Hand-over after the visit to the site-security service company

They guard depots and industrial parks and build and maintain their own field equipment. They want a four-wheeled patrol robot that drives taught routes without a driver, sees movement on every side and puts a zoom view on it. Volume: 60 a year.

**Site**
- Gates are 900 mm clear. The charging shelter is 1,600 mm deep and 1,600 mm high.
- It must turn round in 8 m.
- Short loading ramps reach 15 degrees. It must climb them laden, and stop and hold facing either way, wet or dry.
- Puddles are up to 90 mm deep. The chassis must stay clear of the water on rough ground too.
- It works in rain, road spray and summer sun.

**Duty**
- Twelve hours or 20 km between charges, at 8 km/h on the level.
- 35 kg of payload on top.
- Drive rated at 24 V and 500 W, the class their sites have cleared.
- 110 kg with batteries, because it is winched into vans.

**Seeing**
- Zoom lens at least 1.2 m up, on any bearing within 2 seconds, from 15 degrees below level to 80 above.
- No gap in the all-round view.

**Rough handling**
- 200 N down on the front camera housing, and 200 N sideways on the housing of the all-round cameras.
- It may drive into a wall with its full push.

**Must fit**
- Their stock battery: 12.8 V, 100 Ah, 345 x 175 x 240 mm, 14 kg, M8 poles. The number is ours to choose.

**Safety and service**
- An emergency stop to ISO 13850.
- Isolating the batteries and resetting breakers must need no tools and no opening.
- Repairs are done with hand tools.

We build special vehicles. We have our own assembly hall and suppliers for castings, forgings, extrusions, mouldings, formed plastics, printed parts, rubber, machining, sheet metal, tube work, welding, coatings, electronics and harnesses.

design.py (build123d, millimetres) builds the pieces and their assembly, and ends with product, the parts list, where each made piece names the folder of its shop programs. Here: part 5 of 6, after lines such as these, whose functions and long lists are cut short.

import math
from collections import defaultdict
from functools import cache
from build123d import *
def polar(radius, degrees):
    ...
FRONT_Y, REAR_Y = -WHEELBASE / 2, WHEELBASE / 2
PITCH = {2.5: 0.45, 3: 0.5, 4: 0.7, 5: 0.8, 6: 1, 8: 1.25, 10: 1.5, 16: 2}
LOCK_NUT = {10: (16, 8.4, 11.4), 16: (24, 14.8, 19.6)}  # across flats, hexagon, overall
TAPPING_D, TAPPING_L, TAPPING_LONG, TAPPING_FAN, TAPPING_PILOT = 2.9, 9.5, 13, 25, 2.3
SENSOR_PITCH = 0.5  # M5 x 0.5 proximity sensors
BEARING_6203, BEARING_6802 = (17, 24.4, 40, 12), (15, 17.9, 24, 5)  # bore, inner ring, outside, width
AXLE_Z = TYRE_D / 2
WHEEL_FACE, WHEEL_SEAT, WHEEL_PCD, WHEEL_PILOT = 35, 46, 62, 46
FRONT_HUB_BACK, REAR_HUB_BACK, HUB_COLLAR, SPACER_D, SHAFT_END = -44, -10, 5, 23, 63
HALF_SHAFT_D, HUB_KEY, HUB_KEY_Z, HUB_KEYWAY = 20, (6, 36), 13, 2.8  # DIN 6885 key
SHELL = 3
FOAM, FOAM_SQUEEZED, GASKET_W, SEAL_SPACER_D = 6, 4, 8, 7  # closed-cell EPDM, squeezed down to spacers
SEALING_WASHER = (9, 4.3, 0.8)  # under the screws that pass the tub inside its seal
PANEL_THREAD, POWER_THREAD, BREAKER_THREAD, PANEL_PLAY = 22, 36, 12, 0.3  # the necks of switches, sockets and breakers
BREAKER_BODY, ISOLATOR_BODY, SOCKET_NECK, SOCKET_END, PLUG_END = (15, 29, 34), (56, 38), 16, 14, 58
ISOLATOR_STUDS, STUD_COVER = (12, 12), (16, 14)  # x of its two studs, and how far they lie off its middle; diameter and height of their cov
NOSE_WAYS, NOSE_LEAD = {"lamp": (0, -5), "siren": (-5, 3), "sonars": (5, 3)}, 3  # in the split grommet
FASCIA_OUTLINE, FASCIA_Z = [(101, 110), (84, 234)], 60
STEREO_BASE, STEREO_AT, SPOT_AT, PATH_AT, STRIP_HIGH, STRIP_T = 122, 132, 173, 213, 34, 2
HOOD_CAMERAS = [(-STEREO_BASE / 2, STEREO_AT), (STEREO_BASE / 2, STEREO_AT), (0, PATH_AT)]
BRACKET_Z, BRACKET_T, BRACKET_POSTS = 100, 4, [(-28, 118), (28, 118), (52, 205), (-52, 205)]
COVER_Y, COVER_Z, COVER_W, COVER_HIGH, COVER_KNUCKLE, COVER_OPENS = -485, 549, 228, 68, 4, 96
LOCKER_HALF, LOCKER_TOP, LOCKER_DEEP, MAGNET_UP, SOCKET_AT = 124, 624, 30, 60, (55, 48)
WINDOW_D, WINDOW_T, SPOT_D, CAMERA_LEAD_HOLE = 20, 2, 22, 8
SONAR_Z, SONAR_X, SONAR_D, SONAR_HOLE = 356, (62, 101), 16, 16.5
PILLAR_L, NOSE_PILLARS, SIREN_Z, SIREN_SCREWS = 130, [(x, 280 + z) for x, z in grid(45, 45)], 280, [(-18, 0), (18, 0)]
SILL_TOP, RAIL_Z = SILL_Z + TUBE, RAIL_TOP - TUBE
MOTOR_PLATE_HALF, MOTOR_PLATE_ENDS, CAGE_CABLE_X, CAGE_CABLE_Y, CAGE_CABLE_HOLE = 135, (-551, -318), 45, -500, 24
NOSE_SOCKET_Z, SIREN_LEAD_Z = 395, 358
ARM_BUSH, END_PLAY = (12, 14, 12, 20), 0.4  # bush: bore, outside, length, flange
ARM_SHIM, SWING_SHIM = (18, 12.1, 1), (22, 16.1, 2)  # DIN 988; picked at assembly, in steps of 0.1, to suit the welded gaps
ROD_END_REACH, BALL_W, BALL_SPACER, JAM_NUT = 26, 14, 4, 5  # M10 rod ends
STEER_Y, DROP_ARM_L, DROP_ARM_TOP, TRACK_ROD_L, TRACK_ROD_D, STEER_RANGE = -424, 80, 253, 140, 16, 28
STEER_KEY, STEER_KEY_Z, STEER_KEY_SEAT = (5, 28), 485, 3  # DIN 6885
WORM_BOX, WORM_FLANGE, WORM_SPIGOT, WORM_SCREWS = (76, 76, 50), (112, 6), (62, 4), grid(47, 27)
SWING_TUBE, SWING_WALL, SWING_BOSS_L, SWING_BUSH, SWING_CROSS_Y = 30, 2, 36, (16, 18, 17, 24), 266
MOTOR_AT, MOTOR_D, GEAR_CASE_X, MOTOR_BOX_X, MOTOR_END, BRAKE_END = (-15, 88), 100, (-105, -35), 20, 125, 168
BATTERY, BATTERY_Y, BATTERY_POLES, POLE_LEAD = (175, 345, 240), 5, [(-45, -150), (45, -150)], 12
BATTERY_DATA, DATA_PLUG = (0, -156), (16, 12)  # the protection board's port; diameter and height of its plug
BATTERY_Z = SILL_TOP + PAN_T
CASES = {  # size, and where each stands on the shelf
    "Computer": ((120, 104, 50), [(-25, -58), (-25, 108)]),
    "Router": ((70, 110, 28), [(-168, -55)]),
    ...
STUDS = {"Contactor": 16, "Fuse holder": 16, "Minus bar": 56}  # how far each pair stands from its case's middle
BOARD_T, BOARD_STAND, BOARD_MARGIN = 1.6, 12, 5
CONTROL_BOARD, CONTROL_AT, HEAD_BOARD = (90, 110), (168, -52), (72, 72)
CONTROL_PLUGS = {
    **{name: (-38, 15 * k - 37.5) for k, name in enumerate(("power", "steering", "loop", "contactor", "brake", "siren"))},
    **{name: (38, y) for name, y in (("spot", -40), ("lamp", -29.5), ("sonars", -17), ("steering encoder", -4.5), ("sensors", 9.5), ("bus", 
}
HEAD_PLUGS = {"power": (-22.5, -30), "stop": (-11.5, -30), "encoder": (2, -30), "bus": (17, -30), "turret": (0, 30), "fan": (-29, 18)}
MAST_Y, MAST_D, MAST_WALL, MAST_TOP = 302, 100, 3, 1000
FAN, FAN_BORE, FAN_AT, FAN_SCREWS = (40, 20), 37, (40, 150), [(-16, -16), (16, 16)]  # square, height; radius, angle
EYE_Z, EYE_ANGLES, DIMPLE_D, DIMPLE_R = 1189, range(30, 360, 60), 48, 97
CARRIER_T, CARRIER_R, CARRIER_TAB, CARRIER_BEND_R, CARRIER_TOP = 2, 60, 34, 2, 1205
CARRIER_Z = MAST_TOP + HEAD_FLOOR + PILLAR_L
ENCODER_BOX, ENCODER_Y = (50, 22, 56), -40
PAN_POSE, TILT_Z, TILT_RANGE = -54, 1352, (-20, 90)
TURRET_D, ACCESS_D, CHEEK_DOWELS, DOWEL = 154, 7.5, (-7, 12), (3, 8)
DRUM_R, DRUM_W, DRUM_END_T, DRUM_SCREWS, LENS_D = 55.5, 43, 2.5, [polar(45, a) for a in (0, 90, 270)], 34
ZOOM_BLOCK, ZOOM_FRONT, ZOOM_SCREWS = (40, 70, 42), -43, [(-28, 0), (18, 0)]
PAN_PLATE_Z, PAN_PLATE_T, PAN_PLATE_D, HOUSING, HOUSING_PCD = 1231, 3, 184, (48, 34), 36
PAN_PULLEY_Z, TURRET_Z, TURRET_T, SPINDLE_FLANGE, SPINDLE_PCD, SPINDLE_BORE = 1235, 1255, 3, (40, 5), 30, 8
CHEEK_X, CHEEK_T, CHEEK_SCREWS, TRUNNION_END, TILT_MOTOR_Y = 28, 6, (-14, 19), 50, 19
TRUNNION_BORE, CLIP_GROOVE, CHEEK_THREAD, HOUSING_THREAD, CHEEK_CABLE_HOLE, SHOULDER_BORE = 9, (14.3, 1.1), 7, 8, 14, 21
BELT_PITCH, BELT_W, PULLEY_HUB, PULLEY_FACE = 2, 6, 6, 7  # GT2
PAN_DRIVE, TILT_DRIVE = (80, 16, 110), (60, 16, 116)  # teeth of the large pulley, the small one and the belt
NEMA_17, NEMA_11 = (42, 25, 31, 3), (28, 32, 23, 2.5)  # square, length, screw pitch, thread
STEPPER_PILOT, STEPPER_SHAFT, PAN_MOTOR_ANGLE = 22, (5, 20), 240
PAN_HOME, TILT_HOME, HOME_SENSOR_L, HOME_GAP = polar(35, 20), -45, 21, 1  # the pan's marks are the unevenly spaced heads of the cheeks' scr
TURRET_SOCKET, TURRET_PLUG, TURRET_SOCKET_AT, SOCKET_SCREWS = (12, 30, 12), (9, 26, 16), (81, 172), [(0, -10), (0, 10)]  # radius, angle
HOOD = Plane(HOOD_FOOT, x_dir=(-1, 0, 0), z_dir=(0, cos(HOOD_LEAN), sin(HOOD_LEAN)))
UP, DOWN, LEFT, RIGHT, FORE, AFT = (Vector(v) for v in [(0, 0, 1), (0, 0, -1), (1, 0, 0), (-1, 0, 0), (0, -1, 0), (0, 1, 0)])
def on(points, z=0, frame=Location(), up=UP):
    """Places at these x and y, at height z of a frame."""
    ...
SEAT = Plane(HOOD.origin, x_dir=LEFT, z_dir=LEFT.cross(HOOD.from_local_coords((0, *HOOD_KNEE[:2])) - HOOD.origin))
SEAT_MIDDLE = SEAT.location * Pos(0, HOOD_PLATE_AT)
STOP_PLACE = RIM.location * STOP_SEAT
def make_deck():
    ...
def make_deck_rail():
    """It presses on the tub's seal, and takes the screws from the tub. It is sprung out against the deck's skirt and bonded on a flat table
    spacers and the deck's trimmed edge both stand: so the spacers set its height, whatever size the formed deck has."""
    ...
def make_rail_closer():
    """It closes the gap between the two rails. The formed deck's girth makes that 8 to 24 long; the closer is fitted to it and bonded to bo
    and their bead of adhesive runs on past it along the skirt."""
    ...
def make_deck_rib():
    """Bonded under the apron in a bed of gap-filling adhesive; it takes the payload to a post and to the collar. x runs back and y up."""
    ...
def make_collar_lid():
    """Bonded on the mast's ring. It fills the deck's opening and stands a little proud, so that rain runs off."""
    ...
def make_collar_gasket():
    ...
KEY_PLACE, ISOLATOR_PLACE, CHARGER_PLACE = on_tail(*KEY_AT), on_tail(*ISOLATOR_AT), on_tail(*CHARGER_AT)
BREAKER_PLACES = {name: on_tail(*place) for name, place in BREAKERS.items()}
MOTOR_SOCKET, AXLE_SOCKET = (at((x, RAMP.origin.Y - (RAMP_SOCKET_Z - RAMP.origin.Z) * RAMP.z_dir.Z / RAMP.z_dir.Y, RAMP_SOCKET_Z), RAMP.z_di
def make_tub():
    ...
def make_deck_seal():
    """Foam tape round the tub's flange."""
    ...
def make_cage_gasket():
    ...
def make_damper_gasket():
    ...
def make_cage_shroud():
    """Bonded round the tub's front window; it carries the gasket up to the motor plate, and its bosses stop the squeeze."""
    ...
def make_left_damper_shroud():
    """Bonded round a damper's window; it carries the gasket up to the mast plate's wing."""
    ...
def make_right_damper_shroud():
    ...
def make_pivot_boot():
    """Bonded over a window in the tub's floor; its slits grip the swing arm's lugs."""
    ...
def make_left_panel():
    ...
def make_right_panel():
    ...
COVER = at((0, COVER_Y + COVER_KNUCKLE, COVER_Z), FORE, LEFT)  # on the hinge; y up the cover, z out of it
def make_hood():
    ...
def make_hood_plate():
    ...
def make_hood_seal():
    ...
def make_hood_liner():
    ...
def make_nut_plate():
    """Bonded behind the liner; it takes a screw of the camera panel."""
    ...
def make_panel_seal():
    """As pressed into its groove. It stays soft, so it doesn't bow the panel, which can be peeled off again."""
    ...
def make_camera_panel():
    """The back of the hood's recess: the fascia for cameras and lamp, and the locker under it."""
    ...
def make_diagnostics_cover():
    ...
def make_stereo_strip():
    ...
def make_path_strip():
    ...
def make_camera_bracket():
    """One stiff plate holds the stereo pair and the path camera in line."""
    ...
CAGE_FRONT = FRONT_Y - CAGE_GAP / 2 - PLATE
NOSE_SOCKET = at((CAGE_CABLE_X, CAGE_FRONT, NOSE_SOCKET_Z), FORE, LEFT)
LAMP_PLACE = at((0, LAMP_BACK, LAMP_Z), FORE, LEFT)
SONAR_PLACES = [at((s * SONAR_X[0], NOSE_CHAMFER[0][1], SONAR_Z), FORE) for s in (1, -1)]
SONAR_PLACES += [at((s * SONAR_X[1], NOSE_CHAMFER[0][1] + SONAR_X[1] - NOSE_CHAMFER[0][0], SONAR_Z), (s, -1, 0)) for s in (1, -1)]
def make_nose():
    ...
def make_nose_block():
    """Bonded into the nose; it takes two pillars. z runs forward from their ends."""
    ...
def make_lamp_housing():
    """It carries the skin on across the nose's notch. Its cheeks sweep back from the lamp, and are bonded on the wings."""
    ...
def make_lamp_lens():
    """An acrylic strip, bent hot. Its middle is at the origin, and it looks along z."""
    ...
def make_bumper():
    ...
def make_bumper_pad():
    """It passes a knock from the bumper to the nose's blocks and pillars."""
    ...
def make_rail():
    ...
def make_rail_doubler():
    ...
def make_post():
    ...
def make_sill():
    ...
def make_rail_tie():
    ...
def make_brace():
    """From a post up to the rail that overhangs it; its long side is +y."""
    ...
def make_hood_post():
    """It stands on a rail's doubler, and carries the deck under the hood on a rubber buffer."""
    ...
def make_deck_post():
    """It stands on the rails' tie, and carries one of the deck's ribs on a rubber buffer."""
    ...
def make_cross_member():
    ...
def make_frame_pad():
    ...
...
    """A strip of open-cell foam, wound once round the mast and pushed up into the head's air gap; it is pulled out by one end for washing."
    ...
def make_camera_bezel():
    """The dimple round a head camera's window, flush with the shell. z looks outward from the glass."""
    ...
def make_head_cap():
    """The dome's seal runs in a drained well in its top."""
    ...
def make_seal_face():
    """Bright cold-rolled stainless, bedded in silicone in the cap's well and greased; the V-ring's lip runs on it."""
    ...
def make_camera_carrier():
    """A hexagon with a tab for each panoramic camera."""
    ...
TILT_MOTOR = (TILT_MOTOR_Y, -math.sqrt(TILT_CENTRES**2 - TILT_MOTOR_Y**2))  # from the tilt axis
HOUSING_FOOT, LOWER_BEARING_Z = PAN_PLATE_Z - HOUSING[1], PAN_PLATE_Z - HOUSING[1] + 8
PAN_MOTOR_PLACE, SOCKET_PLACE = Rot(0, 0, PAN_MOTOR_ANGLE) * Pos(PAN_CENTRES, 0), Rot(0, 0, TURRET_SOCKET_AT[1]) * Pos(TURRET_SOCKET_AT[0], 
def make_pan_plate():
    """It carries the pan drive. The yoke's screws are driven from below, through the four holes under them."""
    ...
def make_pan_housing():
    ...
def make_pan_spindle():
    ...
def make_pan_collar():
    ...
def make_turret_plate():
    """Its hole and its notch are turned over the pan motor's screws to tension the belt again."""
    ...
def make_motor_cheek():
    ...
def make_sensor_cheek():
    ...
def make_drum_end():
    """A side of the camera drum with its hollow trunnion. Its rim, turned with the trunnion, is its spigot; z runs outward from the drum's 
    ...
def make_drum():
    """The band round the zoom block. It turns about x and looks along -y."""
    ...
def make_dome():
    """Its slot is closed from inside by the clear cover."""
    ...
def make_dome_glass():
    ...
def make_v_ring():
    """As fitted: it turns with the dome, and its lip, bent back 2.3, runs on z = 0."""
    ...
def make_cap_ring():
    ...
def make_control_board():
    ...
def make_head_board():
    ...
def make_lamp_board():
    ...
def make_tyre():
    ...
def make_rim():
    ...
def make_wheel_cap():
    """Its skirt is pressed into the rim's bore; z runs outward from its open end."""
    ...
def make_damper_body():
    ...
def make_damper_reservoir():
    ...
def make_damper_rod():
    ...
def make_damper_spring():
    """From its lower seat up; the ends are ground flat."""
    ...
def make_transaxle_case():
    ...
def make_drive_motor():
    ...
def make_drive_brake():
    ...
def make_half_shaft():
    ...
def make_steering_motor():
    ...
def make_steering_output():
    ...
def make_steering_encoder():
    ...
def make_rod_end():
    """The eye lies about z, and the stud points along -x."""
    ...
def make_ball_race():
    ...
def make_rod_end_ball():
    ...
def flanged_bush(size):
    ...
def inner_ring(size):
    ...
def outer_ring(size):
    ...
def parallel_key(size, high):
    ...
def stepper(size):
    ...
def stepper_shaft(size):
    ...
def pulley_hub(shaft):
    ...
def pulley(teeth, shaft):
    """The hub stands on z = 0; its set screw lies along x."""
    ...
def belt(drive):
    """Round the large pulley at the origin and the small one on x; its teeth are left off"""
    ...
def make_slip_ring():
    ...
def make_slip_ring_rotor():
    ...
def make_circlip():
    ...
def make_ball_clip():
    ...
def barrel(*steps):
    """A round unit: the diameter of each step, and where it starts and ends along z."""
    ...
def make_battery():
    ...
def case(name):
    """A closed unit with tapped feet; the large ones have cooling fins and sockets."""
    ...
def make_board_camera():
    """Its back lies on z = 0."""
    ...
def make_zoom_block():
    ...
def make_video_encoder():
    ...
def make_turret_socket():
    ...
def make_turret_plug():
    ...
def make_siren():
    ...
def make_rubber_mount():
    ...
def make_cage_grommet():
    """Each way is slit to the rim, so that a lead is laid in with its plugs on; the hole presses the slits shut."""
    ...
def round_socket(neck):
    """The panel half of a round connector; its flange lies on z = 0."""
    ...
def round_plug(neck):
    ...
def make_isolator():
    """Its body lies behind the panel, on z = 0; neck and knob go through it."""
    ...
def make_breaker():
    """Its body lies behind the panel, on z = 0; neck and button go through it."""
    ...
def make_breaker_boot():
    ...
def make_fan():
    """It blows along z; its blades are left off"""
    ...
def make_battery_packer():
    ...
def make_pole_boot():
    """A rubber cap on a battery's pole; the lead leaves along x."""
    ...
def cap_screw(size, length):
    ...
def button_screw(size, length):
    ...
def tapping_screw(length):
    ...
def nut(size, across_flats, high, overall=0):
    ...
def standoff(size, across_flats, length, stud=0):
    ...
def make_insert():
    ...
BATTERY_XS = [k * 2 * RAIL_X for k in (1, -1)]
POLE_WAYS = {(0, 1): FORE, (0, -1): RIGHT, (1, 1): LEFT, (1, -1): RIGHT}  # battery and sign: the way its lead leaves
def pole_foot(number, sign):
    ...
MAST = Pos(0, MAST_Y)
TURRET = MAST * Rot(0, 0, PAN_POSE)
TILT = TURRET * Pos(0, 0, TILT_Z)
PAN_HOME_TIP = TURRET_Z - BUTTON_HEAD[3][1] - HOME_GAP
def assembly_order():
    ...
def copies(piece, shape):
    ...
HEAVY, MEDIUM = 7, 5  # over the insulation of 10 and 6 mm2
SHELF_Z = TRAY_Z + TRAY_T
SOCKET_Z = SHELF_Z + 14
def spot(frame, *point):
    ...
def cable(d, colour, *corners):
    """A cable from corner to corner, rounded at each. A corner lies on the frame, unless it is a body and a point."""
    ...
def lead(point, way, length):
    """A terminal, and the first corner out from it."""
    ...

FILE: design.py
def socket(name, number, way, slot, length, shift=0):
    """The lead from one of the three sockets on the front or back of a case."""
    (_, long, _), spots = CASES[name]
    x, y = spots[number]
    return lead((x + 22 * slot + shift, y + way.Y * (long / 2 + 3), SOCKET_Z), way, length)


def stud(name, end, way, length):
    (_, _, high), [(x, y)] = CASES[name]
    return lead(Vector(x, y + STUDS[name] * end, SHELF_Z + high + 6) + Vector(way).normalized() * 7, way, length)


def flank(name, way, shift, length):
    """The lead from a terminal in the side or the end of a small unit."""
    (wide, long, high), [(x, y)] = CASES[name]
    return lead(Vector(x + way.X * wide / 2, y + way.Y * long / 2, SHELF_Z + high / 2) + (AFT if way.X else LEFT) * shift, way, length)


def terminal(name, across_top, along_top, length):
    """The lead up from a terminal in the top of a small unit."""
    (_, _, high), [(x, y)] = CASES[name]
    return lead((x + across_top, y + along_top, SHELF_Z + high), UP, length)


def pin(place, x, y, z, length):
    """The lead from the end of a switch, socket or plug; z is negative behind its panel."""
    return lead(spot(place, x, y, z), Plane(place).z_dir * math.copysign(1, z), length)


def breaker(name, x, y, length):
    """Its battery terminal lies at y = -8, its other one at 8."""
    return pin(BREAKER_PLACES[name], x, y, -SHELL - BREAKER_BODY[2], length)


def pole(number, sign, length):
    way = POLE_WAYS[number, sign]
    return lead(pole_foot(number, sign) + UP * POLE_LEAD + way * 4, way, length)


def plug(name, length):
    x, y = CONTROL_PLUGS[name]
    return lead((CONTROL_AT[0] + x, CONTROL_AT[1] + y, SHELF_Z + BOARD_STAND + BOARD_T), UP, length)


def head_plug(name, length):
    return lead(spot(MAST, *HEAD_PLUGS[name], CARRIER_Z + CARRIER_T + BOARD_STAND + BOARD_T), UP, length)


def battery_cables():
    """The two batteries in series: their plus pole goes straight to the fuse, and their minus pole through the isolator to the minus bar."""
    (stud_x, pole_y), (_, cover_high), back = ISOLATOR_STUDS, STUD_COVER, -SHELL - ISOLATOR_BODY[1]
    traction = lambda end, length: pin(ISOLATOR_PLACE, end * stud_x, -pole_y, back - cover_high, length)

    port = lambda number, x: lead((BATTERY_XS[number] + BATTERY_DATA[0] + x, BATTERY_Y + BATTERY_DATA[1], BATTERY_Z + BATTERY[2] + DATA_PLUG[1]), UP, 14)
    return [
        cable(HEAVY, "red", *pole(0, 1, 33), *stud("Fuse holder", -1, (0, -10, 1), 88)[::-1]),
        cable(HEAVY, "red", pole(0, -1, 1)[0], pole(1, 1, 1)[0]),
        cable(HEAVY, "black", *pole(1, -1, 30), (-285, 150, 505), (-190, 330, 510), *traction(-1, 36)[::-1]),
        cable(HEAVY, "black", *traction(1, 36), (93, 393, 585), (112, 301, 520), (200, 215, 520), *stud("Minus bar", 1, AFT, 30)[::-1]),

        cable(3, "grey", *port(0, 0), *port(1, 4)[::-1]),
        cable(3, "grey", *lead(port(1, -4)[0], UP, 40), (-90, -150, 545), *socket("Computer", 0, FORE, -1, 20, -5)[::-1]),
    ]


def drive_cables():
    """The transaxle's leads end in two plugs, and hang in loops that follow the swing arm."""
    swing = lambda x, y, z: ("swing arm", (x, y, z))
    box_y, brake_y, motor_z = REAR_Y + MOTOR_AT[0] - MOTOR_D / 2 - 6, REAR_Y + MOTOR_AT[0] - 43.5, AXLE_Z + MOTOR_AT[1]
    inside = lambda place, x, length: pin(place, x, 0, -SOCKET_NECK, length)[::-1]
    loop = lambda x: [*pin(MOTOR_SOCKET, x, 0, PLUG_END, 44), swing(MOTOR_BOX_X + x, box_y, motor_z - 72), swing(MOTOR_BOX_X + x, box_y, motor_z - 20)]
    return [
        cable(HEAVY, "red", *stud("Fuse holder", 1, (-4, -1, 4), 45), *stud("Contactor", -1, (4, 0, 1), 50)[::-1]),
        cable(HEAVY, "red", *stud("Contactor", 1, (2, 1, 0), 36), (146, 0, 595), *socket("Motor controller", 0, FORE, -1, 28)[::-1]),
        cable(HEAVY, "black", *stud("Minus bar", -1, (-2, -1, 2), 36), (173, 1, 598), *socket("Motor controller", 0, FORE, 0, 27)[::-1]),
        cable(HEAVY, "red", *socket("Motor controller", 0, AFT, -1, 36), (146, 199, 438), (12, 205, 438), *inside(MOTOR_SOCKET, -8, 40)),
        cable(HEAVY, "black", *socket("Motor controller", 0, AFT, 0, 36), (160, 206, 424), (28, 212, 420), *inside(MOTOR_SOCKET, 8, 40)),
        cable(HEAVY, "red", *loop(-8)),
        cable(HEAVY, "black", *loop(8)),
        cable(4, "grey", *plug("brake", 50), (123, 32, 568), (125, 221, 572), (139, 203, 429), (63, 197, 400), *inside(AXLE_SOCKET, -4, 30)),
        cable(4, "grey", *plug("sensors", 36), (216, 20, 573), (182, 198, 573), (176, 200, 392), (72, 206, 390), *inside(AXLE_SOCKET, 4, 30)),
        cable(5, "grey", *pin(AXLE_SOCKET, 0, 0, PLUG_END, 36), (130, 345, 232), swing(146, brake_y - 34, motor_z), swing(146, brake_y, motor_z)),
    ]


def branch_cables():
    """From the fuse to the two breakers, and from the branch breaker through the main relay to the terminal block, which feeds the converter and takes its 12 V."""
    links = [cable(4, colour, flank("Main relay", FORE, x, 0)[0] + DOWN * 8, flank("Terminal block", AFT, x, 0)[0]) for colour, x in (("red", 8), ("black", 0))]
    return [
        cable(HEAVY, "red", *stud("Fuse holder", 1, (1, 1, 0), 28), (272, 120, 545), (262, 210, 508), (125, 360, 515), (70, 372, 560), *breaker("24 V charge", -3, -8, 62)[::-1]),
        cable(3, "red", *breaker("24 V charge", 3, -8, 14), *breaker("24 V branch", 3, -8, 14)[::-1]),
        cable(4, "red", *breaker("24 V branch", 0, 8, 24), (96, 340, 520), (92, 170, 582), *terminal("Main relay", 10, 12, 20)[::-1]),
        cable(4, "red", *terminal("Terminal block", -10, 14, 30), *terminal("Converter", 0, -6, 24)[::-1]),
        cable(4, "orange", *terminal("Converter", 0, 4, 24), *terminal("Terminal block", -10, 24, 30)[::-1]),
        cable(4, "yellow", *pin(KEY_PLACE, 0, 0, -36, 35), (-80, 350, 581), (-66, 215, 590), *terminal("Main relay", -10, -8, 30)[::-1]),
        *links,
        cable(4, "black", *terminal("Minus bar", 0, -30, 32), (150, 50, 589), *terminal("Terminal block", 0, 20, 42)[::-1]),
        cable(5, "red", *flank("Terminal block", LEFT, -26, 22), (103, -50, 571), *plug("power", 15)[::-1]),
    ]


def charging_cables():
    """The plus lead passes the relay and a breaker."""
    back = lambda x, y, length: pin(CHARGER_PLACE, x, y, -30, length)
    return [
        cable(MEDIUM, "red", *back(6, 7, 35), (82, 300, 534), *flank("Charge relay", AFT, 10, 30)[::-1]),

        cable(MEDIUM, "red", *terminal("Charge relay", 10, 8, 26), (62, 270, 570), (58, 360, 530), *breaker("24 V charge", 0, 8, 34)[::-1]),

        cable(MEDIUM, "black", *back(6, -7, 36), (125, 330, 525), (205, 215, 530), (215, 150, 580), *terminal("Minus bar", 0, 12, 30)[::-1]),

        cable(2.5, "grey", *back(0, 0, 58), (77, 299, 554), *flank("Charge relay", AFT, 0, 30)[::-1]),
        cable(2.5, "black", *terminal("Charge relay", 10, -10, 15), *terminal("Minus bar", 0, 32, 25)[::-1]),
    ]


def stop_lead(side):
    """From the stop button's plug out to one side, and forward in a service loop."""
    return [*lead(spot(STOP_PLACE, 10 * side, 0, -47), LEFT * side, 110), (215 * side, 350, 560), (245 * side, 235, 548), (140 * side, 235, 548)]


def stop_cables():
    return [
        cable(4, "yellow", *plug("loop", 46), (116, 30, 585), (104, 360, 580), *pin(CHARGER_PLACE, -14, 0, -30, 71)[::-1]),
        cable(4, "yellow", *stop_lead(1), (135, 400, 540), *pin(CHARGER_PLACE, 14, 0, -30, 22)[::-1]),
        cable(3, "grey", *plug("contactor", 20), (106, -62, 552), *lead((88, -72, 552), LEFT, 9)[::-1]),
    ]


def nose_cables():
    """Forward inside the left rail and down through the motor plate's grommet. The nose's own leads end in its plug, and reach 100 further."""
    def down(name, z):
        x, y, _ = Vector(CAGE_CABLE_X, CAGE_CABLE_Y) + NOSE_WAYS[name]
        return [(x + 12, y + 60, 500), (x, y, 500), (x, y, z)]

    def to_socket(name, z):
        *run, corner = down(name, NOSE_SOCKET_Z + z)
        return [*run, corner, (corner[0], CAGE_FRONT + SOCKET_NECK, corner[2])]

    lamp = lambda k: [*pin(NOSE_SOCKET, 2 * k, 4 + 2 * k, PLUG_END, 20), (2 * k + 15, -615, 399 + 2 * k), (4.2 * k, -569, 404 + 2 * k), *lead(spot(LAMP_PLACE, 4.2 * k, 0, 3), AFT, 14)[::-1]]
    sonar = lambda k, shift, length: lead(spot(SONAR_PLACES[k], 0, shift, -18), -Plane(SONAR_PLACES[k]).z_dir, length)
    return [
        cable(5, "grey", *plug("steering", 30), (105, -215, 560), *lead((24, STEER_Y + WORM_BOX[1] / 2 + 135, RAIL_Z + 31), AFT, 34)[::-1]),
        cable(3, "grey", *plug("steering encoder", 26), (150, -200, 561), (64, -306, 535), *lead((18, STEER_Y, RAIL_Z + WORM_BOX[2] + 5), LEFT, 22)[::-1]),
        cable(3, "grey", *plug("siren", 16), (88, -197, 540), (66, -315, 520), *down("siren", SIREN_LEAD_Z), (CAGE_CABLE_X - 5, -556, SIREN_LEAD_Z), (10, -556, 345), *lead((0, CAGE_FRONT - 19, SIREN_Z + 26), UP, 18)[::-1]),
        cable(3, "grey", *plug("lamp", 22), (118, -215, 559), (72, -315, 520), *to_socket("lamp", 3)),
        cable(3, "grey", *plug("sonars", 30), (124, -215, 567), (80, -315, 527), *to_socket("sonars", -3)),
        *[cable(1.6, colour, *lamp(k)) for k, colour in ((1, "red"), (0, "black"), (-1, "blue"))],
        cable(3, "grey", *pin(NOSE_SOCKET, 0, -4, PLUG_END, 30), (78, -622, 385), (72, -560, 380), (92, -565, 345), *sonar(2, 3, 30)[::-1]),
        cable(2.5, "grey", *sonar(2, -3, 23), *sonar(0, -3, 20)[::-1]),
        cable(2.5, "grey", *sonar(0, 3, 30), *sonar(1, 3, 34)[::-1]),
        cable(2.5, "grey", *sonar(1, -3, 20), *sonar(3, 3, 14)[::-1]),
    ]

def hood_cables():
    """The hood's five leads end in its socket. From the plug they go on to the shelf in a service loop, which lies over the right wheel arch."""
    inside = lambda k: lead(spot(SEAT_MIDDLE, *polar(6, 90 + 72 * k), SHELL + 16), SEAT.z_dir, 20)[::-1]
    camera = lambda k, length: lead(spot(HOOD.location, *HOOD_CAMERAS[k], BRACKET_Z), HOOD.z_dir, length)

    def service_loop(k):
        z = 517 + 5 * k
        return [*lead(spot(SEAT_MIDDLE, *polar(6, 90 + 72 * k), SHELL - PLUG_END), -SEAT.z_dir, (26, 23, 9, 17, 43)[k]), (-70, -300, z), (-235, -290, z), (-235, -215, z), (-150, -215, z)]

    return [
        *[cable(4, "blue", *camera(k, length), *inside(lane)) for k, length, lane in ((0, 17, 1), (1, 57, 4), (2, 108, 0))],
        cable(3, "grey", *lead(spot(HOOD.location, 0, SPOT_AT, FASCIA_Z + 26), HOOD.z_dir, 56), *inside(3)),
        cable(4, "blue", *lead(spot(COVER, *SOCKET_AT, COVER_KNUCKLE - LOCKER_DEEP - 14), AFT, 18), (25, -412, 648), *inside(2)),
        *[cable(4, "blue", *service_loop(2 + slot), *socket("Computer", 0, FORE, slot, 108 + 8 * slot)[::-1]) for slot in (-1, 0, 1)],
        cable(3, "grey", *service_loop(4), (-40, -225, 548), (150, -215, 576), *plug("spot", 40)[::-1]),
        cable(4, "blue", *service_loop(0)[:-1], (-180, -215, 517), *socket("Router", 0, FORE, 0, 60)[::-1]),
    ]


def shelf_cables():
    feed = lambda shift: flank("Terminal block", RIGHT, shift, 0)[0]
    return [
        cable(4, "orange", feed(16), *socket("Computer", 0, AFT, 1, 29, -4)[::-1]),
        cable(4, "orange", feed(24), *socket("Computer", 1, FORE, 1, 19, 4)[::-1]),
        cable(4, "orange", *socket("Computer", 1, FORE, 0, 26), (-100, 27, 555), *socket("Router", 0, AFT, -1, 40)[::-1]),
        cable(4, "blue", *socket("Computer", 0, AFT, -1, 18), *socket("Router", 0, AFT, 1, 18, 4)[::-1]),
        cable(4, "blue", *socket("Computer", 1, FORE, -1, 20), *socket("Router", 0, AFT, 1, 34, -4)[::-1]),
        cable(3, "grey", *socket("Computer", 0, AFT, 0, 14, 4), (-10, 11, 596), (180, -20, 596), *plug("bus", 36)[::-1]),
        cable(3, "grey", *lead((-168, 95, SHELF_Z + 8), FORE, 30), (-102, 43, 543), *socket("Computer", 0, AFT, 0, 20, -4)[::-1]),
        cable(3, "grey", *plug("throttle", 34), (196, 12, 570), *socket("Motor controller", 0, FORE, 1, 18)[::-1]),
    ]


def head_cables():
    head = lambda radius, angle, z: spot(MAST, *polar(radius, angle), z)
    up_mast = lambda lane, z, x, y: [(lane, 193, z), (x, MAST_Y + y, z), (x, MAST_Y + y, MAST_TOP + 34)]
    encoder = lambda x, y, length: lead((x, MAST_Y + ENCODER_Y + y, CARRIER_Z - ENCODER_BOX[2]), DOWN, length)[::-1]
    ring_end = lambda x, y: lead((x, MAST_Y + y, HOUSING_FOOT - 22), DOWN, 11)
    holder, motor = (MAST * place * Pos(0, 0, PAN_PLATE_Z) for place in (SOCKET_PLACE, PAN_MOTOR_PLACE))
    contact = lambda y, length: lead(spot(holder, -TURRET_SOCKET[0] / 2, y, -8), -Plane(holder).x_dir, length)[::-1]
    reach, angle = TURRET_SOCKET_AT
    cameras = [cable(2.5, "black", head(CARRIER_R, a, EYE_Z), head(46, a, EYE_Z), head(48, a + 30, 1172), head(80, a + 30, 1160), head(74, a + 30, 1062), *encoder(x, 5, 16))
               for a, x in zip(EYE_ANGLES, (4, -4, -20, -12, 12, 20))]
    fan = MAST * FAN_PLACE
    return [
        cable(4, "blue", *socket("Router", 0, AFT, 0, 60), (-110, 100, 542), (-100, 193, 542), (-52, 193, 542), *up_mast(-52, 430, -6, 0), *encoder(-8, -5, 32)),
        cable(4, "orange", *flank("Terminal block", LEFT, 26, 20), (101, 193, 532), (-34, 193, 520), *up_mast(-30, 440, 6, -4), head(66, 232, 1075), head(78, 232, 1168), *head_plug("power", 22)[::-1]),
        cable(4, "grey", *socket("Computer", 1, AFT, -1, 30), *up_mast(-32, 424, 2, 6), head(66, 304, 1074), head(78, 306, 1166), *head_plug("bus", 22)[::-1]),
        cable(3, "yellow", *stop_lead(-1), (-60, 199, 530), *up_mast(-37, 434, -2, -7), head(64, 266, 1067), head(76, 246, 1166), *head_plug("stop", 18)[::-1]),
        cable(4, "orange", *head_plug("encoder", 20), head(76, 294, 1166), head(73, 296, 1052), *encoder(4, -5, 24)),
        cable(6, "grey", head(reach, angle, PAN_PLATE_Z - TURRET_SOCKET[2] - TURRET_PLUG[2]), head(reach, angle, 1150), head(74, angle, 1066), head(74, 128, 1066), head(78, 128, 1184), *head_plug("turret", 36)[::-1]),
        cable(2, "grey", *lead(spot(fan, 12, FAN[0] / 2, FAN[1] / 2), Plane(fan).y_dir, 12), head(72, 190, 1075), head(72, 188, 1162), *head_plug("fan", 14)[::-1]),
        cable(3, "grey", *lead(spot(motor, 0, -NEMA_17[0] / 2, -16), -Plane(motor).y_dir, 14), *contact(11, 14)),
        cable(2.5, "grey", *lead(spot(MAST, *PAN_HOME, PAN_HOME_TIP - HOME_SENSOR_L), DOWN, 16), head(42, 80, 1215), head(44, 135, 1219), *contact(-10, 22)),
        cable(2.5, "grey", *ring_end(-2, 3), head(36, 164, 1166), *contact(-4, 39)),
        cable(2.5, "black", *ring_end(-2, -3), head(36, 180, 1166), *contact(4, 39)),
        cable(1.5, "yellow", *ring_end(-6, 0), head(36, 172, 1166), *contact(0, 39)),
        *cameras,
    ]


def turret_cables():
    """From the slip ring's rotor up the hollow spindle: the tilt motor's lead, the zoom block's supply and video, its command pair, and the home sensor's lead."""
    pan = lambda x, y, z: ("pan", spot(TURRET, x, y, z))
    motor_z, outside = TILT_Z + TILT_MOTOR[1], -TRUNNION_END - 5
    spindle = lambda x, y, rise=0: [pan(x, y, HOUSING_FOOT + 13), pan(x, y, motor_z + rise)]
    trunnion = lambda y, z: [pan(outside, y, TILT_Z + z), ("tilt", spot(TILT, -ZOOM_BLOCK[0] / 2, y, z))]
    return [
        cable(2, "grey", *spindle(0, 1.9), pan(-18, 3, motor_z), pan(-20, TILT_MOTOR_Y, motor_z), pan(CHEEK_X - NEMA_11[1], TILT_MOTOR_Y, motor_z)),
        cable(2, "black", *spindle(0, -1.9), pan(outside, -2, motor_z), pan(outside, -5, TILT_Z - 30), *trunnion(-1.2, 0)),
        cable(1.5, "yellow", *spindle(2, 0, 3), pan(outside + 2, -1, motor_z + 3), pan(outside, -3, TILT_Z - 30), *trunnion(1.2, 0)),
        cable(1.5, "grey", *spindle(-2, 0, -2), pan(outside, 3, motor_z - 2), pan(outside, 1, TILT_Z + TILT_HOME), pan(0.8 - CHEEK_X - HOME_SENSOR_L, 0, TILT_Z + TILT_HOME)),
    ]


def cables():
    looms = (battery_cables, drive_cables, branch_cables, charging_cables, stop_cables, nose_cables, hood_cables, shelf_cables, head_cables, turret_cables)
    return [one for loom in looms for one in loom()]


# ================================================================ the parts list
ALUMINIUM, ALUMINIUM_SHEET, MILD_STEEL = "aluminium 6061-T6", "aluminium 5052-H32", "mild steel S235"
DECK_PAINT, BODY_PAINT, DARK_PAINT, PANEL_PAINT = "#76858d paint", "#414a58 paint", "#2c3138 paint", "#4a524f paint"
HEAD_PAINT, MAST_PAINT, FRAME_PAINT, ARM_PAINT = "#8b9399 paint", "#4a5164 paint", "#24598f paint", "#33373b paint"
WHEEL = "scooter wheel 145/70-8: block-tread pneumatic tyre on a five-spoke cast rim, 150 kg"
DAMPER = "coil-over air and oil damper with reservoir, 230 between eyes, 33 stroke, spring 21 N/mm, 148 free and 132 fitted"
TRANSAXLE = "transaxle 24 V 500 W: brushed motor 3000 rpm with thermistor, gearbox 26:1, differential, spring-applied brake 6 N m, encoder"
STEERING_MOTOR = "worm gear motor 24 V 50 W, self-locking, 25 N m at 7 rpm, hollow output 14, sealed output flange with a 62 spigot, with absolute encoder"
ROD_END = "lined spherical rod end ISO 12240-4 K, M10 stud, 10 eye, heat-treated 42CrMo4, 28 kN"
BALL_JOINT = "lined spherical plain bearing ISO 12240-1 K (GE10-PW), 10 x 22 x 14, 23 kN radial, 4 kN axial"
PAN_MOTOR, TILT_MOTOR_NAME = "hybrid stepper motor 42 square, 25 long, 0.18 N m, 12 V 0.8 A", "hybrid stepper motor 28 square, 32 long, 0.06 N m, 12 V 0.6 A"
SLIP_RING = "capsule slip ring 22 mm, 12 ways, 2 A"
BREAKER = "thermal circuit breaker {} A, 32 V DC, push to reset, neck M12 x 1, with covered screw terminals"
FUSE_HOLDER = "covered holder with one bolted MIDI fuse, {} A, 32 V"
RELAY = "power relay, one make contact 30 A, coil 24 V 2 W, with covered terminals"
STOP_BUTTON = "emergency stop button 22 mm, IP67, latching, two break contacts, 24 V 6 A, with a keyed plug"
HOOD_COUPLING = "round connector M23, 19 poles, keyed, IP67: panel socket and cable plug"
NOSE_COUPLING = "round connector M23, 9 poles, keyed, IP67: panel socket and cable plug"
AXLE_COUPLING = "round connector M23, 8 poles of 8 A, keyed, IP67: panel socket and cable plug"
MOTOR_COUPLING = "round power connector, neck M36, 2 poles of 100 A for 10 mm2, keyed, IP67: panel socket and cable plug"
TURRET_COUPLING = "latching connector, 16 poles, keyed, 3 A: panel socket and cable plug"


def made(folder, material, finish, *threads):
    return {"folder": folder, "material": material, "finish": finish, **({"threads": list(threads)} if threads else {})}


def unit(name, material, finish, grams, *threads):
    return {"bought": name, "material": material, "finish": finish, "grams": grams, **({"threads": list(threads)} if threads else {})}


def thread(size, start, end, male=False, pitch=None):
    return {"male": male, "d": size, "pitch": pitch or PITCH[size], "from": Vector(start), "to": Vector(end)}


def tapped(size, depth, places):
    return [thread(size, place.position, spot(place, 0, 0, -depth)) for place in places]


def sensor_thread(x, y, thickness):
    return thread(5, (x, y, 0), (x, y, thickness), pitch=SENSOR_PITCH)


def neck_thread(size, length=-SOCKET_NECK, male=True):
    return thread(size, (0, 0, 0), (0, 0, length), male, 1.5 if size == POWER_THREAD else 1)


def case_unit(piece, name, material, finish, grams):
    return unit(name, material, finish, grams, *tapped(4, 6, on(case_screws(piece), up=DOWN)))


def set_screw_thread(shaft):
    return thread(3, (shaft / 2, 0, PULLEY_HUB / 2), (pulley_hub(shaft), 0, PULLEY_HUB / 2))


if __name__ == "__main__":
    order = assembly_order()
    assembly = Compound(children=[
        *copies("Deck", make_deck()),  # Deck
        *copies("Tub", make_tub()),  # Tub
        *copies("Left panel", make_left_panel()),  # Left panel
        *copies("Right panel", make_right_panel()),  # Right panel
        *copies("Hood", make_hood()),  # Hood
        *copies("Hood liner", make_hood_liner()),  # Hood liner
        *copies("Collar lid", make_collar_lid()),  # Collar lid
        *copies("Deck rail", make_deck_rail()),  # Deck rail
        *copies("Rail closer", make_rail_closer()),  # Rail closer
        *copies("Deck rib", make_deck_rib()),  # Deck rib
        *copies("Nose", make_nose()),  # Nose
        *copies("Lamp housing", make_lamp_housing()),  # Lamp housing
        *copies("Nose block", make_nose_block()),  # Nose block
        *copies("Cage shroud", make_cage_shroud()),  # Cage shroud
        *copies("Left damper shroud", make_left_damper_shroud()),  # Left damper shroud
        *copies("Right damper shroud", make_right_damper_shroud()),  # Right damper shroud
        *copies("Head shell", make_head_shell()),  # Head shell
        *copies("Camera panel", make_camera_panel()),  # Camera panel
        *copies("Diagnostics cover", make_diagnostics_cover()),  # Diagnostics cover
        *copies("Head base", make_head_base()),  # Head base
        *copies("Camera bezel", make_camera_bezel()),  # Camera bezel
        *copies("Head cap", make_head_cap()),  # Head cap
        *copies("Seal face", make_seal_face()),  # Seal face
        *copies("Dome", make_dome()),  # Dome
        *copies("Drum", make_drum()),  # Drum
        *copies("Stereo strip", make_stereo_strip()),  # Stereo strip
        *copies("Path strip", make_path_strip()),  # Path strip
        *copies("Lamp lens", make_lamp_lens()),  # Lamp lens
        *copies("Bumper pad", make_bumper_pad()),  # Bumper pad
        *copies("Collar gasket", make_collar_gasket()),  # Collar gasket
        *copies("Cage gasket", make_cage_gasket()),  # Cage gasket
        *copies("Damper gasket", make_damper_gasket()),  # Damper gasket
        *copies("Pivot boot", make_pivot_boot()),  # Pivot boot
        *copies("Hood seal", make_hood_seal()),  # Hood seal
        *copies("Battery pad", make_battery_pad()),  # Battery pad
        *copies("Bumper", make_bumper()),  # Bumper
        *copies("Rail", make_rail()),  # Rail
        *copies("Rail doubler", make_rail_doubler()),  # Rail doubler
        *copies("Post", make_post()),  # Post
        *copies("Sill", make_sill()),  # Sill
        *copies("Brace", make_brace()),  # Brace
        *copies("Rail tie", make_rail_tie()),  # Rail tie
        *copies("Hood post", make_hood_post()),  # Hood post
        *copies("Deck post", make_deck_post()),  # Deck post
        *copies("Cross member", make_cross_member()),  # Cross member
        *copies("Frame pad", make_frame_pad()),  # Frame pad
        *copies("Clamp pad", make_clamp_pad()),  # Clamp pad
        *copies("Post cap", make_post_cap()),  # Post cap
        *copies("Mast plate", make_mast_plate()),  # Mast plate
        *copies("Motor plate", make_motor_plate()),  # Motor plate
        *copies("Front bulkhead", make_front_bulkhead()),  # Front bulkhead
        *copies("Rear bulkhead", make_rear_bulkhead()),  # Rear bulkhead
        *copies("Cage web", make_cage_web()),  # Cage web
        *copies("Cage floor", make_cage_floor()),  # Cage floor
        *copies("Bearing shelf", make_bearing_shelf()),  # Bearing shelf
        *copies("Damper lug", make_damper_lug()),  # Damper lug
        *copies("Pivot lug", make_pivot_lug()),  # Pivot lug
        *copies("Battery pan", make_battery_pan()),  # Battery pan
        *copies("Mast tube", make_mast_tube()),  # Mast tube
        *copies("Mast foot", make_mast_foot()),  # Mast foot
        *copies("Mast ring", make_mast_ring()),  # Mast ring
        *copies("Mast plug", make_mast_plug()),  # Mast plug
        *copies("Battery clamp", make_battery_clamp()),  # Battery clamp
        *copies("Hood plate", make_hood_plate()),  # Hood plate
        *copies("Nut plate", make_nut_plate()),  # Nut plate
        *copies("Bearing cap", make_bearing_cap()),  # Bearing cap
        *copies("Pan plate", make_pan_plate()),  # Pan plate
        *copies("Pan housing", make_pan_housing()),  # Pan housing
        *copies("Pan spindle", make_pan_spindle()),  # Pan spindle
        *copies("Pan collar", make_pan_collar()),  # Pan collar
        *copies("Motor cheek", make_motor_cheek()),  # Motor cheek
        *copies("Sensor cheek", make_sensor_cheek()),  # Sensor cheek
        *copies("Camera bracket", make_camera_bracket()),  # Camera bracket
        *copies("Drum end", make_drum_end()),  # Drum end
        *copies("Turret plate", make_turret_plate()),  # Turret plate
        *copies("Electronics shelf", make_electronics_shelf()),  # Electronics shelf
        *copies("Camera carrier", make_camera_carrier()),  # Camera carrier
        *copies("Pivot bar", make_pivot_bar()),  # Pivot bar
        *copies("Wishbone leg", make_wishbone_leg()),  # Wishbone leg
        *copies("Wishbone boss", make_wishbone_boss()),  # Wishbone boss
        *copies("Lower boss", make_lower_boss()),  # Lower boss
        *copies("Ball housing", make_ball_housing()),  # Ball housing
        *copies("Wishbone lug", make_wishbone_lug()),  # Wishbone lug
        *copies("Swing boss", make_swing_boss()),  # Swing boss
        *copies("Trailing tube", make_trailing_tube()),  # Trailing tube
        *copies("Swing cross tube", make_swing_cross_tube()),  # Swing cross tube
        *copies("Swing lug", make_swing_lug()),  # Swing lug
        *copies("Axle saddle", make_axle_saddle()),  # Axle saddle
        *copies("Axle cap", make_axle_cap()),  # Axle cap
        *copies("Upright", make_upright()),  # Upright
        *copies("Steering arm", make_steering_arm()),  # Steering arm
        *copies("Drop arm", make_drop_arm()),  # Drop arm
        *copies("Stub axle", make_stub_axle()),  # Stub axle
        *copies("Front hub", make_front_hub()),  # Front hub
        *copies("Rear hub", make_rear_hub()),  # Rear hub
        *copies("Track rod", make_track_rod()),  # Track rod
        *copies("Steering shaft", make_steering_shaft()),  # Steering shaft
        *copies("Pivot pin", make_pivot_pin()),  # Pivot pin
        *copies("Swing pin", make_swing_pin()),  # Swing pin
        *copies("Keeper", make_keeper()),  # Keeper
        *copies("Ball spacer", make_ball_spacer()),  # Ball spacer
        *copies("Hub collar", make_hub_collar()),  # Hub collar
        *copies("Hub spacer", make_hub_spacer()),  # Hub spacer
        *copies("Steering spacer", make_steering_spacer()),  # Steering spacer
        *copies("Control board", make_control_board()),  # Control board
        *copies("Head board", make_head_board()),  # Head board
        *copies("Lamp board", make_lamp_board()),  # Lamp board
        *copies("Tyre", make_tyre()),  # Tyre
        *copies("Rim", make_rim()),  # Rim
        *copies("Wheel cap", make_wheel_cap()),  # Wheel cap
        *copies("Damper body", make_damper_body()),  # Damper body
        *copies("Damper reservoir", make_damper_reservoir()),  # Damper reservoir
        *copies("Damper rod", make_damper_rod()),  # Damper rod
        *copies("Damper spring", make_damper_spring()),  # Damper spring
        *copies("Transaxle case", make_transaxle_case()),  # Transaxle case
        *copies("Drive motor", make_drive_motor()),  # Drive motor
        *copies("Drive brake", make_drive_brake()),  # Drive brake
        *copies("Half shaft", make_half_shaft()),  # Half shaft
        *copies("Steering motor", make_steering_motor()),  # Steering motor
        *copies("Steering output", make_steering_output()),  # Steering output
        *copies("Steering encoder", make_steering_encoder()),  # Steering encoder
        *copies("Rod end", make_rod_end()),  # Rod end
        *copies("Rod end ball", make_rod_end_ball()),  # Rod end ball
        *copies("Ball joint race", make_ball_race()),  # Ball joint race
        *copies("Ball joint ball", make_rod_end_ball()),  # Ball joint ball
        *copies("Wishbone bush", flanged_bush(ARM_BUSH)),  # Wishbone bush
        *copies("Swing bush", flanged_bush(SWING_BUSH)),  # Swing bush
        *copies("Wishbone shim", sleeve(*ARM_SHIM)),  # Wishbone shim
        *copies("Swing shim", sleeve(*SWING_SHIM)),  # Swing shim
        *copies("Cage cable bush", flanged_bush((20, CAGE_CABLE_HOLE - 0.1, 8, 28))),  # Cage cable bush
        *copies("Cheek cable bush", flanged_bush((12, CHEEK_CABLE_HOLE - 0.1, 7, 17))),  # Cheek cable bush
        *copies("Spindle cable bush", flanged_bush((6.6, SPINDLE_BORE - 0.1, 5, 11))),  # Spindle cable bush
        *copies("Hub key", parallel_key(HUB_KEY, HUB_KEY[0])),  # Hub key
        *copies("Steering key", parallel_key(STEER_KEY, STEER_KEY[0])),  # Steering key
        *copies("Battery", make_battery()),  # Battery
        *copies("Computer", case("Computer")),  # Computer
        *copies("Router", case("Router")),  # Router
        *copies("Motor controller", case("Motor controller")),  # Motor controller
        *copies("Contactor", case("Contactor")),  # Contactor
        *copies("Fuse holder", case("Fuse holder")),  # Fuse holder
        *copies("Converter", case("Converter")),  # Converter
        *copies("Minus bar", case("Minus bar")),  # Minus bar
        *copies("Terminal block", case("Terminal block")),  # Terminal block
        *copies("Main relay", case("Main relay")),  # Main relay
        *copies("Charge relay", case("Charge relay")),  # Charge relay
        *copies("Satellite antenna", case("Satellite antenna")),  # Satellite antenna
        *copies("Rubber mount", make_rubber_mount()),  # Rubber mount
        *copies("Cage grommet", make_cage_grommet()),  # Cage grommet
        *copies("Deck seal", make_deck_seal()),  # Deck seal
        *copies("Panel seal", make_panel_seal()),  # Panel seal
        *copies("Battery packer", make_battery_packer()),  # Battery packer
        *copies("Pole boot", make_pole_boot()),  # Pole boot
        *copies("Stop button", barrel((28, 0, 8), (38, 8, 22), (22, -16, 0), (20, -40, -16))),  # Stop button
        *copies("Stop plug", barrel((20, -54, -40))),  # Stop plug
        *copies("Hood socket", round_socket(PANEL_THREAD)),  # Hood socket
        *copies("Hood plug", round_plug(PANEL_THREAD)),  # Hood plug
        *copies("Nose socket", round_socket(PANEL_THREAD)),  # Nose socket
        *copies("Nose plug", round_plug(PANEL_THREAD)),  # Nose plug
        *copies("Axle socket", round_socket(PANEL_THREAD)),  # Axle socket
        *copies("Axle plug", round_plug(PANEL_THREAD)),  # Axle plug
        *copies("Motor socket", round_socket(POWER_THREAD)),  # Motor socket
        *copies("Motor plug", round_plug(POWER_THREAD)),  # Motor plug
        *copies("Key switch", barrel((28, 0, 6), (16, 6, 12), (22, -16, 0), (20, -36, -16))),  # Key switch
        *copies("Charging socket", barrel((POWER_THREAD + 8, 0, SOCKET_END), (POWER_THREAD, -SOCKET_NECK, 0), (POWER_THREAD - 2, -30, -SOCKET_NECK))),  # Charging socket
        *copies("Battery isolator", make_isolator()),  # Battery isolator
        *copies("Charge breaker", make_breaker()),  # Charge breaker
        *copies("Branch breaker", make_breaker()),  # Branch breaker
        *copies("Breaker boot", make_breaker_boot()),  # Breaker boot
        *copies("Panel nut", nut(22, 26, 4)),  # Panel nut
        *copies("Large panel nut", nut(POWER_THREAD, 41, 5)),  # Large panel nut
        *copies("Ultrasonic sensor", barrel((SONAR_D + 1.5, 0, 1.2), (SONAR_D, -18, 0))),  # Ultrasonic sensor
        *copies("Siren", make_siren()),  # Siren
        *copies("Spot lamp", barrel((SPOT_D + 3, 0, 2), (SPOT_D, -26, 0))),  # Spot lamp
        *copies("Diagnostics socket", barrel((16, 0, 10), (12, -14, 0))),  # Diagnostics socket
        *copies("Board camera", make_board_camera()),  # Board camera
        *copies("Head camera", make_board_camera()),  # Head camera
        *copies("Camera window", barrel((WINDOW_D, 0, WINDOW_T))),  # Camera window
        *copies("Zoom window", barrel((LENS_D, 0, WINDOW_T))),  # Zoom window
        *copies("Dome glass", make_dome_glass()),  # Dome glass
        *copies("V-ring", make_v_ring()),  # V-ring
        *copies("Zoom block", make_zoom_block()),  # Zoom block
        *copies("Video encoder", make_video_encoder()),  # Video encoder
        *copies("Fan", make_fan()),  # Fan
        *copies("Air filter", make_air_filter()),  # Air filter
        *copies("Turret socket", make_turret_socket()),  # Turret socket
        *copies("Turret plug", make_turret_plug()),  # Turret plug
        *copies("Pan motor", stepper(NEMA_17)),  # Pan motor
        *copies("Pan motor shaft", stepper_shaft(NEMA_17)),  # Pan motor shaft
        *copies("Tilt motor", stepper(NEMA_11)),  # Tilt motor
        *copies("Tilt motor shaft", stepper_shaft(NEMA_11)),  # Tilt motor shaft
        *copies("Pan pulley", pulley(PAN_DRIVE[0], BEARING_6802[0])),  # Pan pulley
        *copies("Pan motor pulley", pulley(PAN_DRIVE[1], STEPPER_SHAFT[0])),  # Pan motor pulley
        *copies("Tilt pulley", pulley(TILT_DRIVE[0], BEARING_6802[0])),  # Tilt pulley
        *copies("Tilt motor pulley", pulley(TILT_DRIVE[1], STEPPER_SHAFT[0])),  # Tilt motor pulley
        *copies("Pan belt", belt(PAN_DRIVE)),  # Pan belt
        *copies("Tilt belt", belt(TILT_DRIVE)),  # Tilt belt
        *copies("Slip ring", make_slip_ring()),  # Slip ring
        *copies("Slip ring rotor", make_slip_ring_rotor()),  # Slip ring rotor
        *copies("Home sensor", barrel((5, -HOME_SENSOR_L, 0))),  # Home sensor
        *copies("Circlip", make_circlip()),  # Circlip
        *copies("Ball joint clip", make_ball_clip()),  # Ball joint clip
        *copies("Pillar", standoff(6, 10, PILLAR_L, 12)),  # Pillar
        *copies("Board spacer", standoff(3, 5.5, BOARD_STAND)),  # Board spacer
        *copies("Seal spacer", sleeve(SEAL_SPACER_D, 4.3, FOAM_SQUEEZED)),  # Seal spacer
        *copies("Sealing washer", sleeve(*SEALING_WASHER)),  # Sealing washer
        *copies("Tub washer", sleeve(18, 6.4, 1.6)),  # Tub washer
        *copies("Drop arm washer", sleeve(24, 8.4, 2)),  # Drop arm washer
        *copies("Inner ring 6203", inner_ring(BEARING_6203)),  # Inner ring 6203
        *copies("Outer ring 6203", outer_ring(BEARING_6203)),  # Outer ring 6203
        *copies("Inner ring 6802", inner_ring(BEARING_6802)),  # Inner ring 6802
        *copies("Outer ring 6802", outer_ring(BEARING_6802)),  # Outer ring 6802
        *copies("Bearing cap screw", cap_screw(5, 20)),  # Bearing cap screw
        *copies("Steering motor screw", cap_screw(6, 12)),  # Steering motor screw
        *copies("Drop arm screw", cap_screw(8, 14)),  # Drop arm screw
        *copies("Ball joint screw", cap_screw(10, 40)),  # Ball joint screw
        *copies("Eye bolt", cap_screw(10, 45)),  # Eye bolt
        *copies("Axle cap screw", cap_screw(8, 45)),  # Axle cap screw
        *copies("Wheel screw", cap_screw(8, 20)),  # Wheel screw
        *copies("Mast screw", cap_screw(8, 16)),  # Mast screw
        *copies("Screw M6x10", cap_screw(6, 10)),  # Screw M6x10
        *copies("Clamp screw", cap_screw(6, 16)),  # Clamp screw
        *copies("Siren screw", cap_screw(4, 12)),  # Siren screw
        *copies("Tub screw", button_screw(6, 12)),  # Tub screw
        *copies("Nose screw", button_screw(6, 16)),  # Nose screw
        *copies("Skid screw", button_screw(8, 12)),  # Skid screw
        *copies("Deck screw", button_screw(4, 14)),  # Deck screw
        *copies("Hood screw", button_screw(5, 12)),  # Hood screw
        *copies("Shroud screw", button_screw(5, 40)),  # Shroud screw
        *copies("Case screw", button_screw(4, 8)),  # Case screw
        *copies("Screw M3x6", button_screw(3, 6)),  # Screw M3x6
        *copies("Screw M3x8", button_screw(3, 8)),  # Screw M3x8
        *copies("Screw M3x10", button_screw(3, 10)),  # Screw M3x10
        *copies("Screw M2.5x10", button_screw(2.5, 10)),  # Screw M2.5x10
        *copies("Tapping screw", tapping_screw(TAPPING_L)),  # Tapping screw
        *copies("Long tapping screw", tapping_screw(TAPPING_LONG)),  # Long tapping screw
        *copies("Fan screw", tapping_screw(TAPPING_FAN)),  # Fan screw
        *copies("Tilt motor washer", sleeve(6, 2.7, 0.5)),  # Tilt motor washer
        *copies("Set screw", barrel((3, -4, 0))),  # Set screw
        *copies("Lock nut M10", nut(10, *LOCK_NUT[10])),  # Lock nut M10
        *copies("Axle nut", nut(16, *LOCK_NUT[16])),  # Axle nut
        *copies("Sensor nut", nut(5, 8, 2.5)),  # Sensor nut
        *copies("Jam nut", nut(10, 16, JAM_NUT)),  # Jam nut
        *copies("Nose washer", sleeve(12, 6.4, 1.6)),  # Nose washer
        *copies("Hub washer", sleeve(30, 17, 3)),  # Hub washer
        *copies("Strike washer", sleeve(9, 4.3, 0.8)),  # Strike washer
        *copies("Insert", make_insert()),  # Insert
        *copies("Magnet", barrel((6, 0, 3))),  # Magnet
        *copies("Hinge pin", barrel((3, 0, 20))),  # Hinge pin
        *copies("Dowel", barrel((DOWEL[0], 0, DOWEL[1]))),  # Dowel
        *copies("Cap O-ring", make_cap_ring()),  # Cap O-ring
    ])
    product = {
        "name": "Tral Patrol four-wheeled security patrol robot",
        "yearly": 60,
        "pieces": {
            "Deck": made("deck", "ABS", DECK_PAINT),
            "Tub": made("tub", "ABS", BODY_PAINT),
            "Left panel": made("left_panel", "ABS", BODY_PAINT),
            "Right panel": made("right_panel", "ABS", BODY_PAINT),
            "Hood": made("hood", "ABS", BODY_PAINT),
            "Hood liner": made("hood_liner", "ABS", DARK_PAINT),
            "Collar lid": made("collar_lid", "ABS", DARK_PAINT),
            "Deck rail": made("deck_rail", "ABS", "black plastic"),
            "Rail closer": made("rail_closer", "ABS", "black plastic"),
            "Deck rib": made("deck_rib", "ABS", "black plastic"),
            "Nose": made("nose", "ABS", BODY_PAINT),
            "Lamp housing": made("lamp_housing", "PA12", BODY_PAINT),
            "Nose block": made("nose_block", "PA12", "grey plastic"),

            "Cage shroud": made("cage_shroud", "PA12", "grey plastic"),
            "Left damper shroud": made("left_damper_shroud", "PA12", "grey plastic"),
            "Right damper shroud": made("right_damper_shroud", "PA12", "grey plastic"),
            "Head shell": made("head_shell", "ABS", HEAD_PAINT),
            "Camera panel": made("camera_panel", "PA12", PANEL_PAINT),
            "Diagnostics cover": made("diagnostics_cover", "PA12", PANEL_PAINT),
            "Head base": made("head_base", "PA12", HEAD_PAINT),
            "Camera bezel": made("camera_bezel", "PA12", HEAD_PAINT),
            "Head cap": made("head_cap", "PA12", HEAD_PAINT),
            "Seal face": made("seal_face", "stainless steel 304", "stainless steel"),
            "Dome": made("dome", "PA12", "black paint"),
            "Drum": made("drum", "PA12", "black paint"),
            "Stereo strip": made("stereo_strip", "acrylic", "black plastic"),
            "Path strip": made("path_strip", "acrylic", "black plastic"),
            "Lamp lens": made("lamp_lens", "acrylic", "clear"),
            "Bumper pad": made("bumper_pad", "rubber EPDM", "black rubber"),
            "Collar gasket": made("collar_gasket", "foam", "black rubber"),
            "Cage gasket": made("cage_gasket", "foam", "black rubber"),
            "Damper gasket": made("damper_gasket", "foam", "black rubber"),
            "Pivot boot": made("pivot_boot", "foam", "black rubber"),
            "Hood seal": made("hood_seal", "foam", "black rubber"),
            "Battery pad": made("battery_pad", "foam", "black rubber"),
            "Bumper": made("bumper", "steel DC01", "#b4b8b6 paint"),
            "Rail": made("rail", ALUMINIUM, FRAME_PAINT),
            "Rail doubler": made("rail_doubler", ALUMINIUM, FRAME_PAINT),
            "Post": made("post", ALUMINIUM, FRAME_PAINT),
            "Sill": made("sill", ALUMINIUM, FRAME_PAINT),
            "Brace": made("brace", ALUMINIUM, FRAME_PAINT),
            "Rail tie": made("rail_tie", ALUMINIUM, FRAME_PAINT),
            "Hood post": made("hood_post", ALUMINIUM, FRAME_PAINT),
            "Deck post": made("deck_post", ALUMINIUM, FRAME_PAINT),
            "Cross member": made("cross_member", ALUMINIUM, FRAME_PAINT),
            "Frame pad": made("frame_pad", ALUMINIUM, FRAME_PAINT),
            "Clamp pad": made("clamp_pad", ALUMINIUM, FRAME_PAINT),
            "Post cap": made("post_cap", ALUMINIUM, FRAME_PAINT),
            "Mast plate": made("mast_plate", ALUMINIUM, FRAME_PAINT),
            "Motor plate": made("motor_plate", ALUMINIUM, FRAME_PAINT),
            "Front bulkhead": made("front_bulkhead", ALUMINIUM, FRAME_PAINT),
            "Rear bulkhead": made("rear_bulkhead", ALUMINIUM, FRAME_PAINT),
            "Cage web": made("cage_web", ALUMINIUM, FRAME_PAINT),
            "Cage floor": made("cage_floor", ALUMINIUM, FRAME_PAINT),
            "Bearing shelf": made("bearing_shelf", ALUMINIUM, FRAME_PAINT),
            "Damper lug": made("damper_lug", ALUMINIUM, FRAME_PAINT),
            "Pivot lug": made("pivot_lug", ALUMINIUM, FRAME_PAINT),
            "Battery pan": made("battery_pan", ALUMINIUM_SHEET, FRAME_PAINT),
            "Mast tube": made("mast_tube", ALUMINIUM, MAST_PAINT),
            "Mast foot": made("mast_foot", ALUMINIUM, MAST_PAINT),
            "Mast ring": made("mast_ring", ALUMINIUM, MAST_PAINT),
            "Mast plug": made("mast_plug", ALUMINIUM, MAST_PAINT),
            "Battery clamp": made("battery_clamp", ALUMINIUM, "aluminium"),
            "Hood plate": made("hood_plate", ALUMINIUM, "aluminium"),
            "Nut plate": made("nut_plate", ALUMINIUM, "aluminium"),
            "Bearing cap": made("bearing_cap", ALUMINIUM, "aluminium"),
            "Pan plate": made("pan_plate", ALUMINIUM, "aluminium", sensor_thread(*PAN_HOME, PAN_PLATE_T)),
            "Pan housing": made("pan_housing", ALUMINIUM, "aluminium"),
            "Pan spindle": made("pan_spindle", ALUMINIUM, "aluminium"),
            "Pan collar": made("pan_collar", ALUMINIUM, "aluminium"),
            "Motor cheek": made("motor_cheek", ALUMINIUM, "aluminium"),
            "Sensor cheek": made("sensor_cheek", ALUMINIUM, "aluminium", sensor_thread(0, TILT_HOME, CHEEK_T)),
            "Camera bracket": made("camera_bracket", ALUMINIUM, "black anodised aluminium"),
            "Drum end": made("drum_end", ALUMINIUM, "black anodised aluminium"),
            "Turret plate": made("turret_plate", ALUMINIUM, "black anodised aluminium"),
            "Electronics shelf": made("electronics_shelf", ALUMINIUM_SHEET, "aluminium"),
            "Camera carrier": made("camera_carrier", ALUMINIUM_SHEET, "aluminium"),
            "Pivot bar": made("pivot_bar", MILD_STEEL, ARM_PAINT),
            "Wishbone leg": made("wishbone_leg", MILD_STEEL, ARM_PAINT),
            "Wishbone boss": made("wishbone_boss", MILD_STEEL, ARM_PAINT),
            "Lower boss": made("lower_boss", MILD_STEEL, ARM_PAINT),
            "Ball housing": made("ball_housing", MILD_STEEL, ARM_PAINT),
            "Wishbone lug": made("wishbone_lug", MILD_STEEL, ARM_PAINT),
            "Swing boss": made("swing_boss", MILD_STEEL, ARM_PAINT),
            "Trailing tube": made("trailing_tube", MILD_STEEL, ARM_PAINT),
            "Swing cross tube": made("swing_cross_tube", MILD_STEEL, ARM_PAINT),
            "Swing lug": made("swing_lug", MILD_STEEL, ARM_PAINT),
            "Axle saddle": made("axle_saddle", MILD_STEEL, ARM_PAINT),
            "Axle cap": made("axle_cap", MILD_STEEL, ARM_PAINT),
            "Upright": made("upright", "structural steel S355", "zinc steel"),
            "Steering arm": made("steering_arm", "structural steel S355", "zinc steel"),
            "Drop arm": made("drop_arm", "structural steel S355", "zinc steel"),
            "Stub axle": made("stub_axle", "steel C45", "zinc steel"),
            "Front hub": made("front_hub", "steel C45", "zinc steel"),
            "Rear hub": made("rear_hub", "steel C45", "zinc steel"),
            "Track rod": made("track_rod", "steel C45", "zinc steel"),
            "Steering shaft": made("steering_shaft", "alloy steel 42CrMo4", "zinc steel"),
            "Pivot pin": made("pivot_pin", "stainless steel 303", "stainless steel"),
            "Swing pin": made("swing_pin", "stainless steel 303", "stainless steel"),
            "Keeper": made("keeper", "stainless steel 304", "stainless steel"),
            "Ball spacer": made("ball_spacer", "stainless steel 303", "stainless steel"),
            "Hub collar": made("hub_collar", "stainless steel 303", "stainless steel"),
            "Hub spacer": made("hub_spacer", "stainless steel 303", "stainless steel"),
            "Steering spacer": made("steering_spacer", "stainless steel 303", "stainless steel"),
            "Control board": made("control_board", "FR4", "green plastic"),
            "Head board": made("head_board", "FR4", "green plastic"),
            "Lamp board": made("lamp_board", "FR4", "green plastic"),
            "Tyre": unit(WHEEL, "rubber", "#222325 rubber", 2300),
            "Rim": unit(WHEEL, "aluminium A356", "#c9ccd2 paint", 1350),
            "Wheel cap": unit("push-in wheel centre cap for a 46 bore, chrome plated", "ABS", "chrome", 4),
            "Damper body": unit(DAMPER, "aluminium 6061", "#9c1f2a paint", 210),
            "Damper reservoir": unit(DAMPER, "aluminium 6061", "brass", 70),
            "Damper rod": unit(DAMPER, "steel", "chrome", 150),
            "Damper spring": unit(DAMPER, "spring steel", "#d8281c paint", 195),
            "Transaxle case": unit(TRANSAXLE, "aluminium A380", "#35373a paint", 4000),
            "Drive motor": unit(TRANSAXLE, "steel", "black paint", 4300),
            "Drive brake": unit(TRANSAXLE, "steel", "zinc steel", 900),
            "Half shaft": unit(TRANSAXLE, "steel", "steel", 800, thread(16, (0, 0, WHEEL_FACE), (0, 0, SHAFT_END), male=True)),
            "Steering motor": unit(STEERING_MOTOR, "aluminium A380", "#35373a paint", 1550),
            "Steering output": unit(STEERING_MOTOR, "steel", "steel", 120),
            "Steering encoder": unit(STEERING_MOTOR, "PBT", "black plastic", 25),
            "Rod end": unit(ROD_END, "steel", "zinc steel", 37, thread(10, (-48, 0, 0), (-19, 0, 0), male=True)),
            "Rod end ball": unit(ROD_END, "bearing steel", "chrome", 17),
            "Ball joint race": unit(BALL_JOINT, "stainless steel 304", "stainless steel", 14),
            "Ball joint ball": unit(BALL_JOINT, "bearing steel", "chrome", 17),
            "Wishbone bush": unit("flanged plain bush 12 x 14 x 12, flange 20, plastic", "acetal (POM)", "grey plastic", 1),
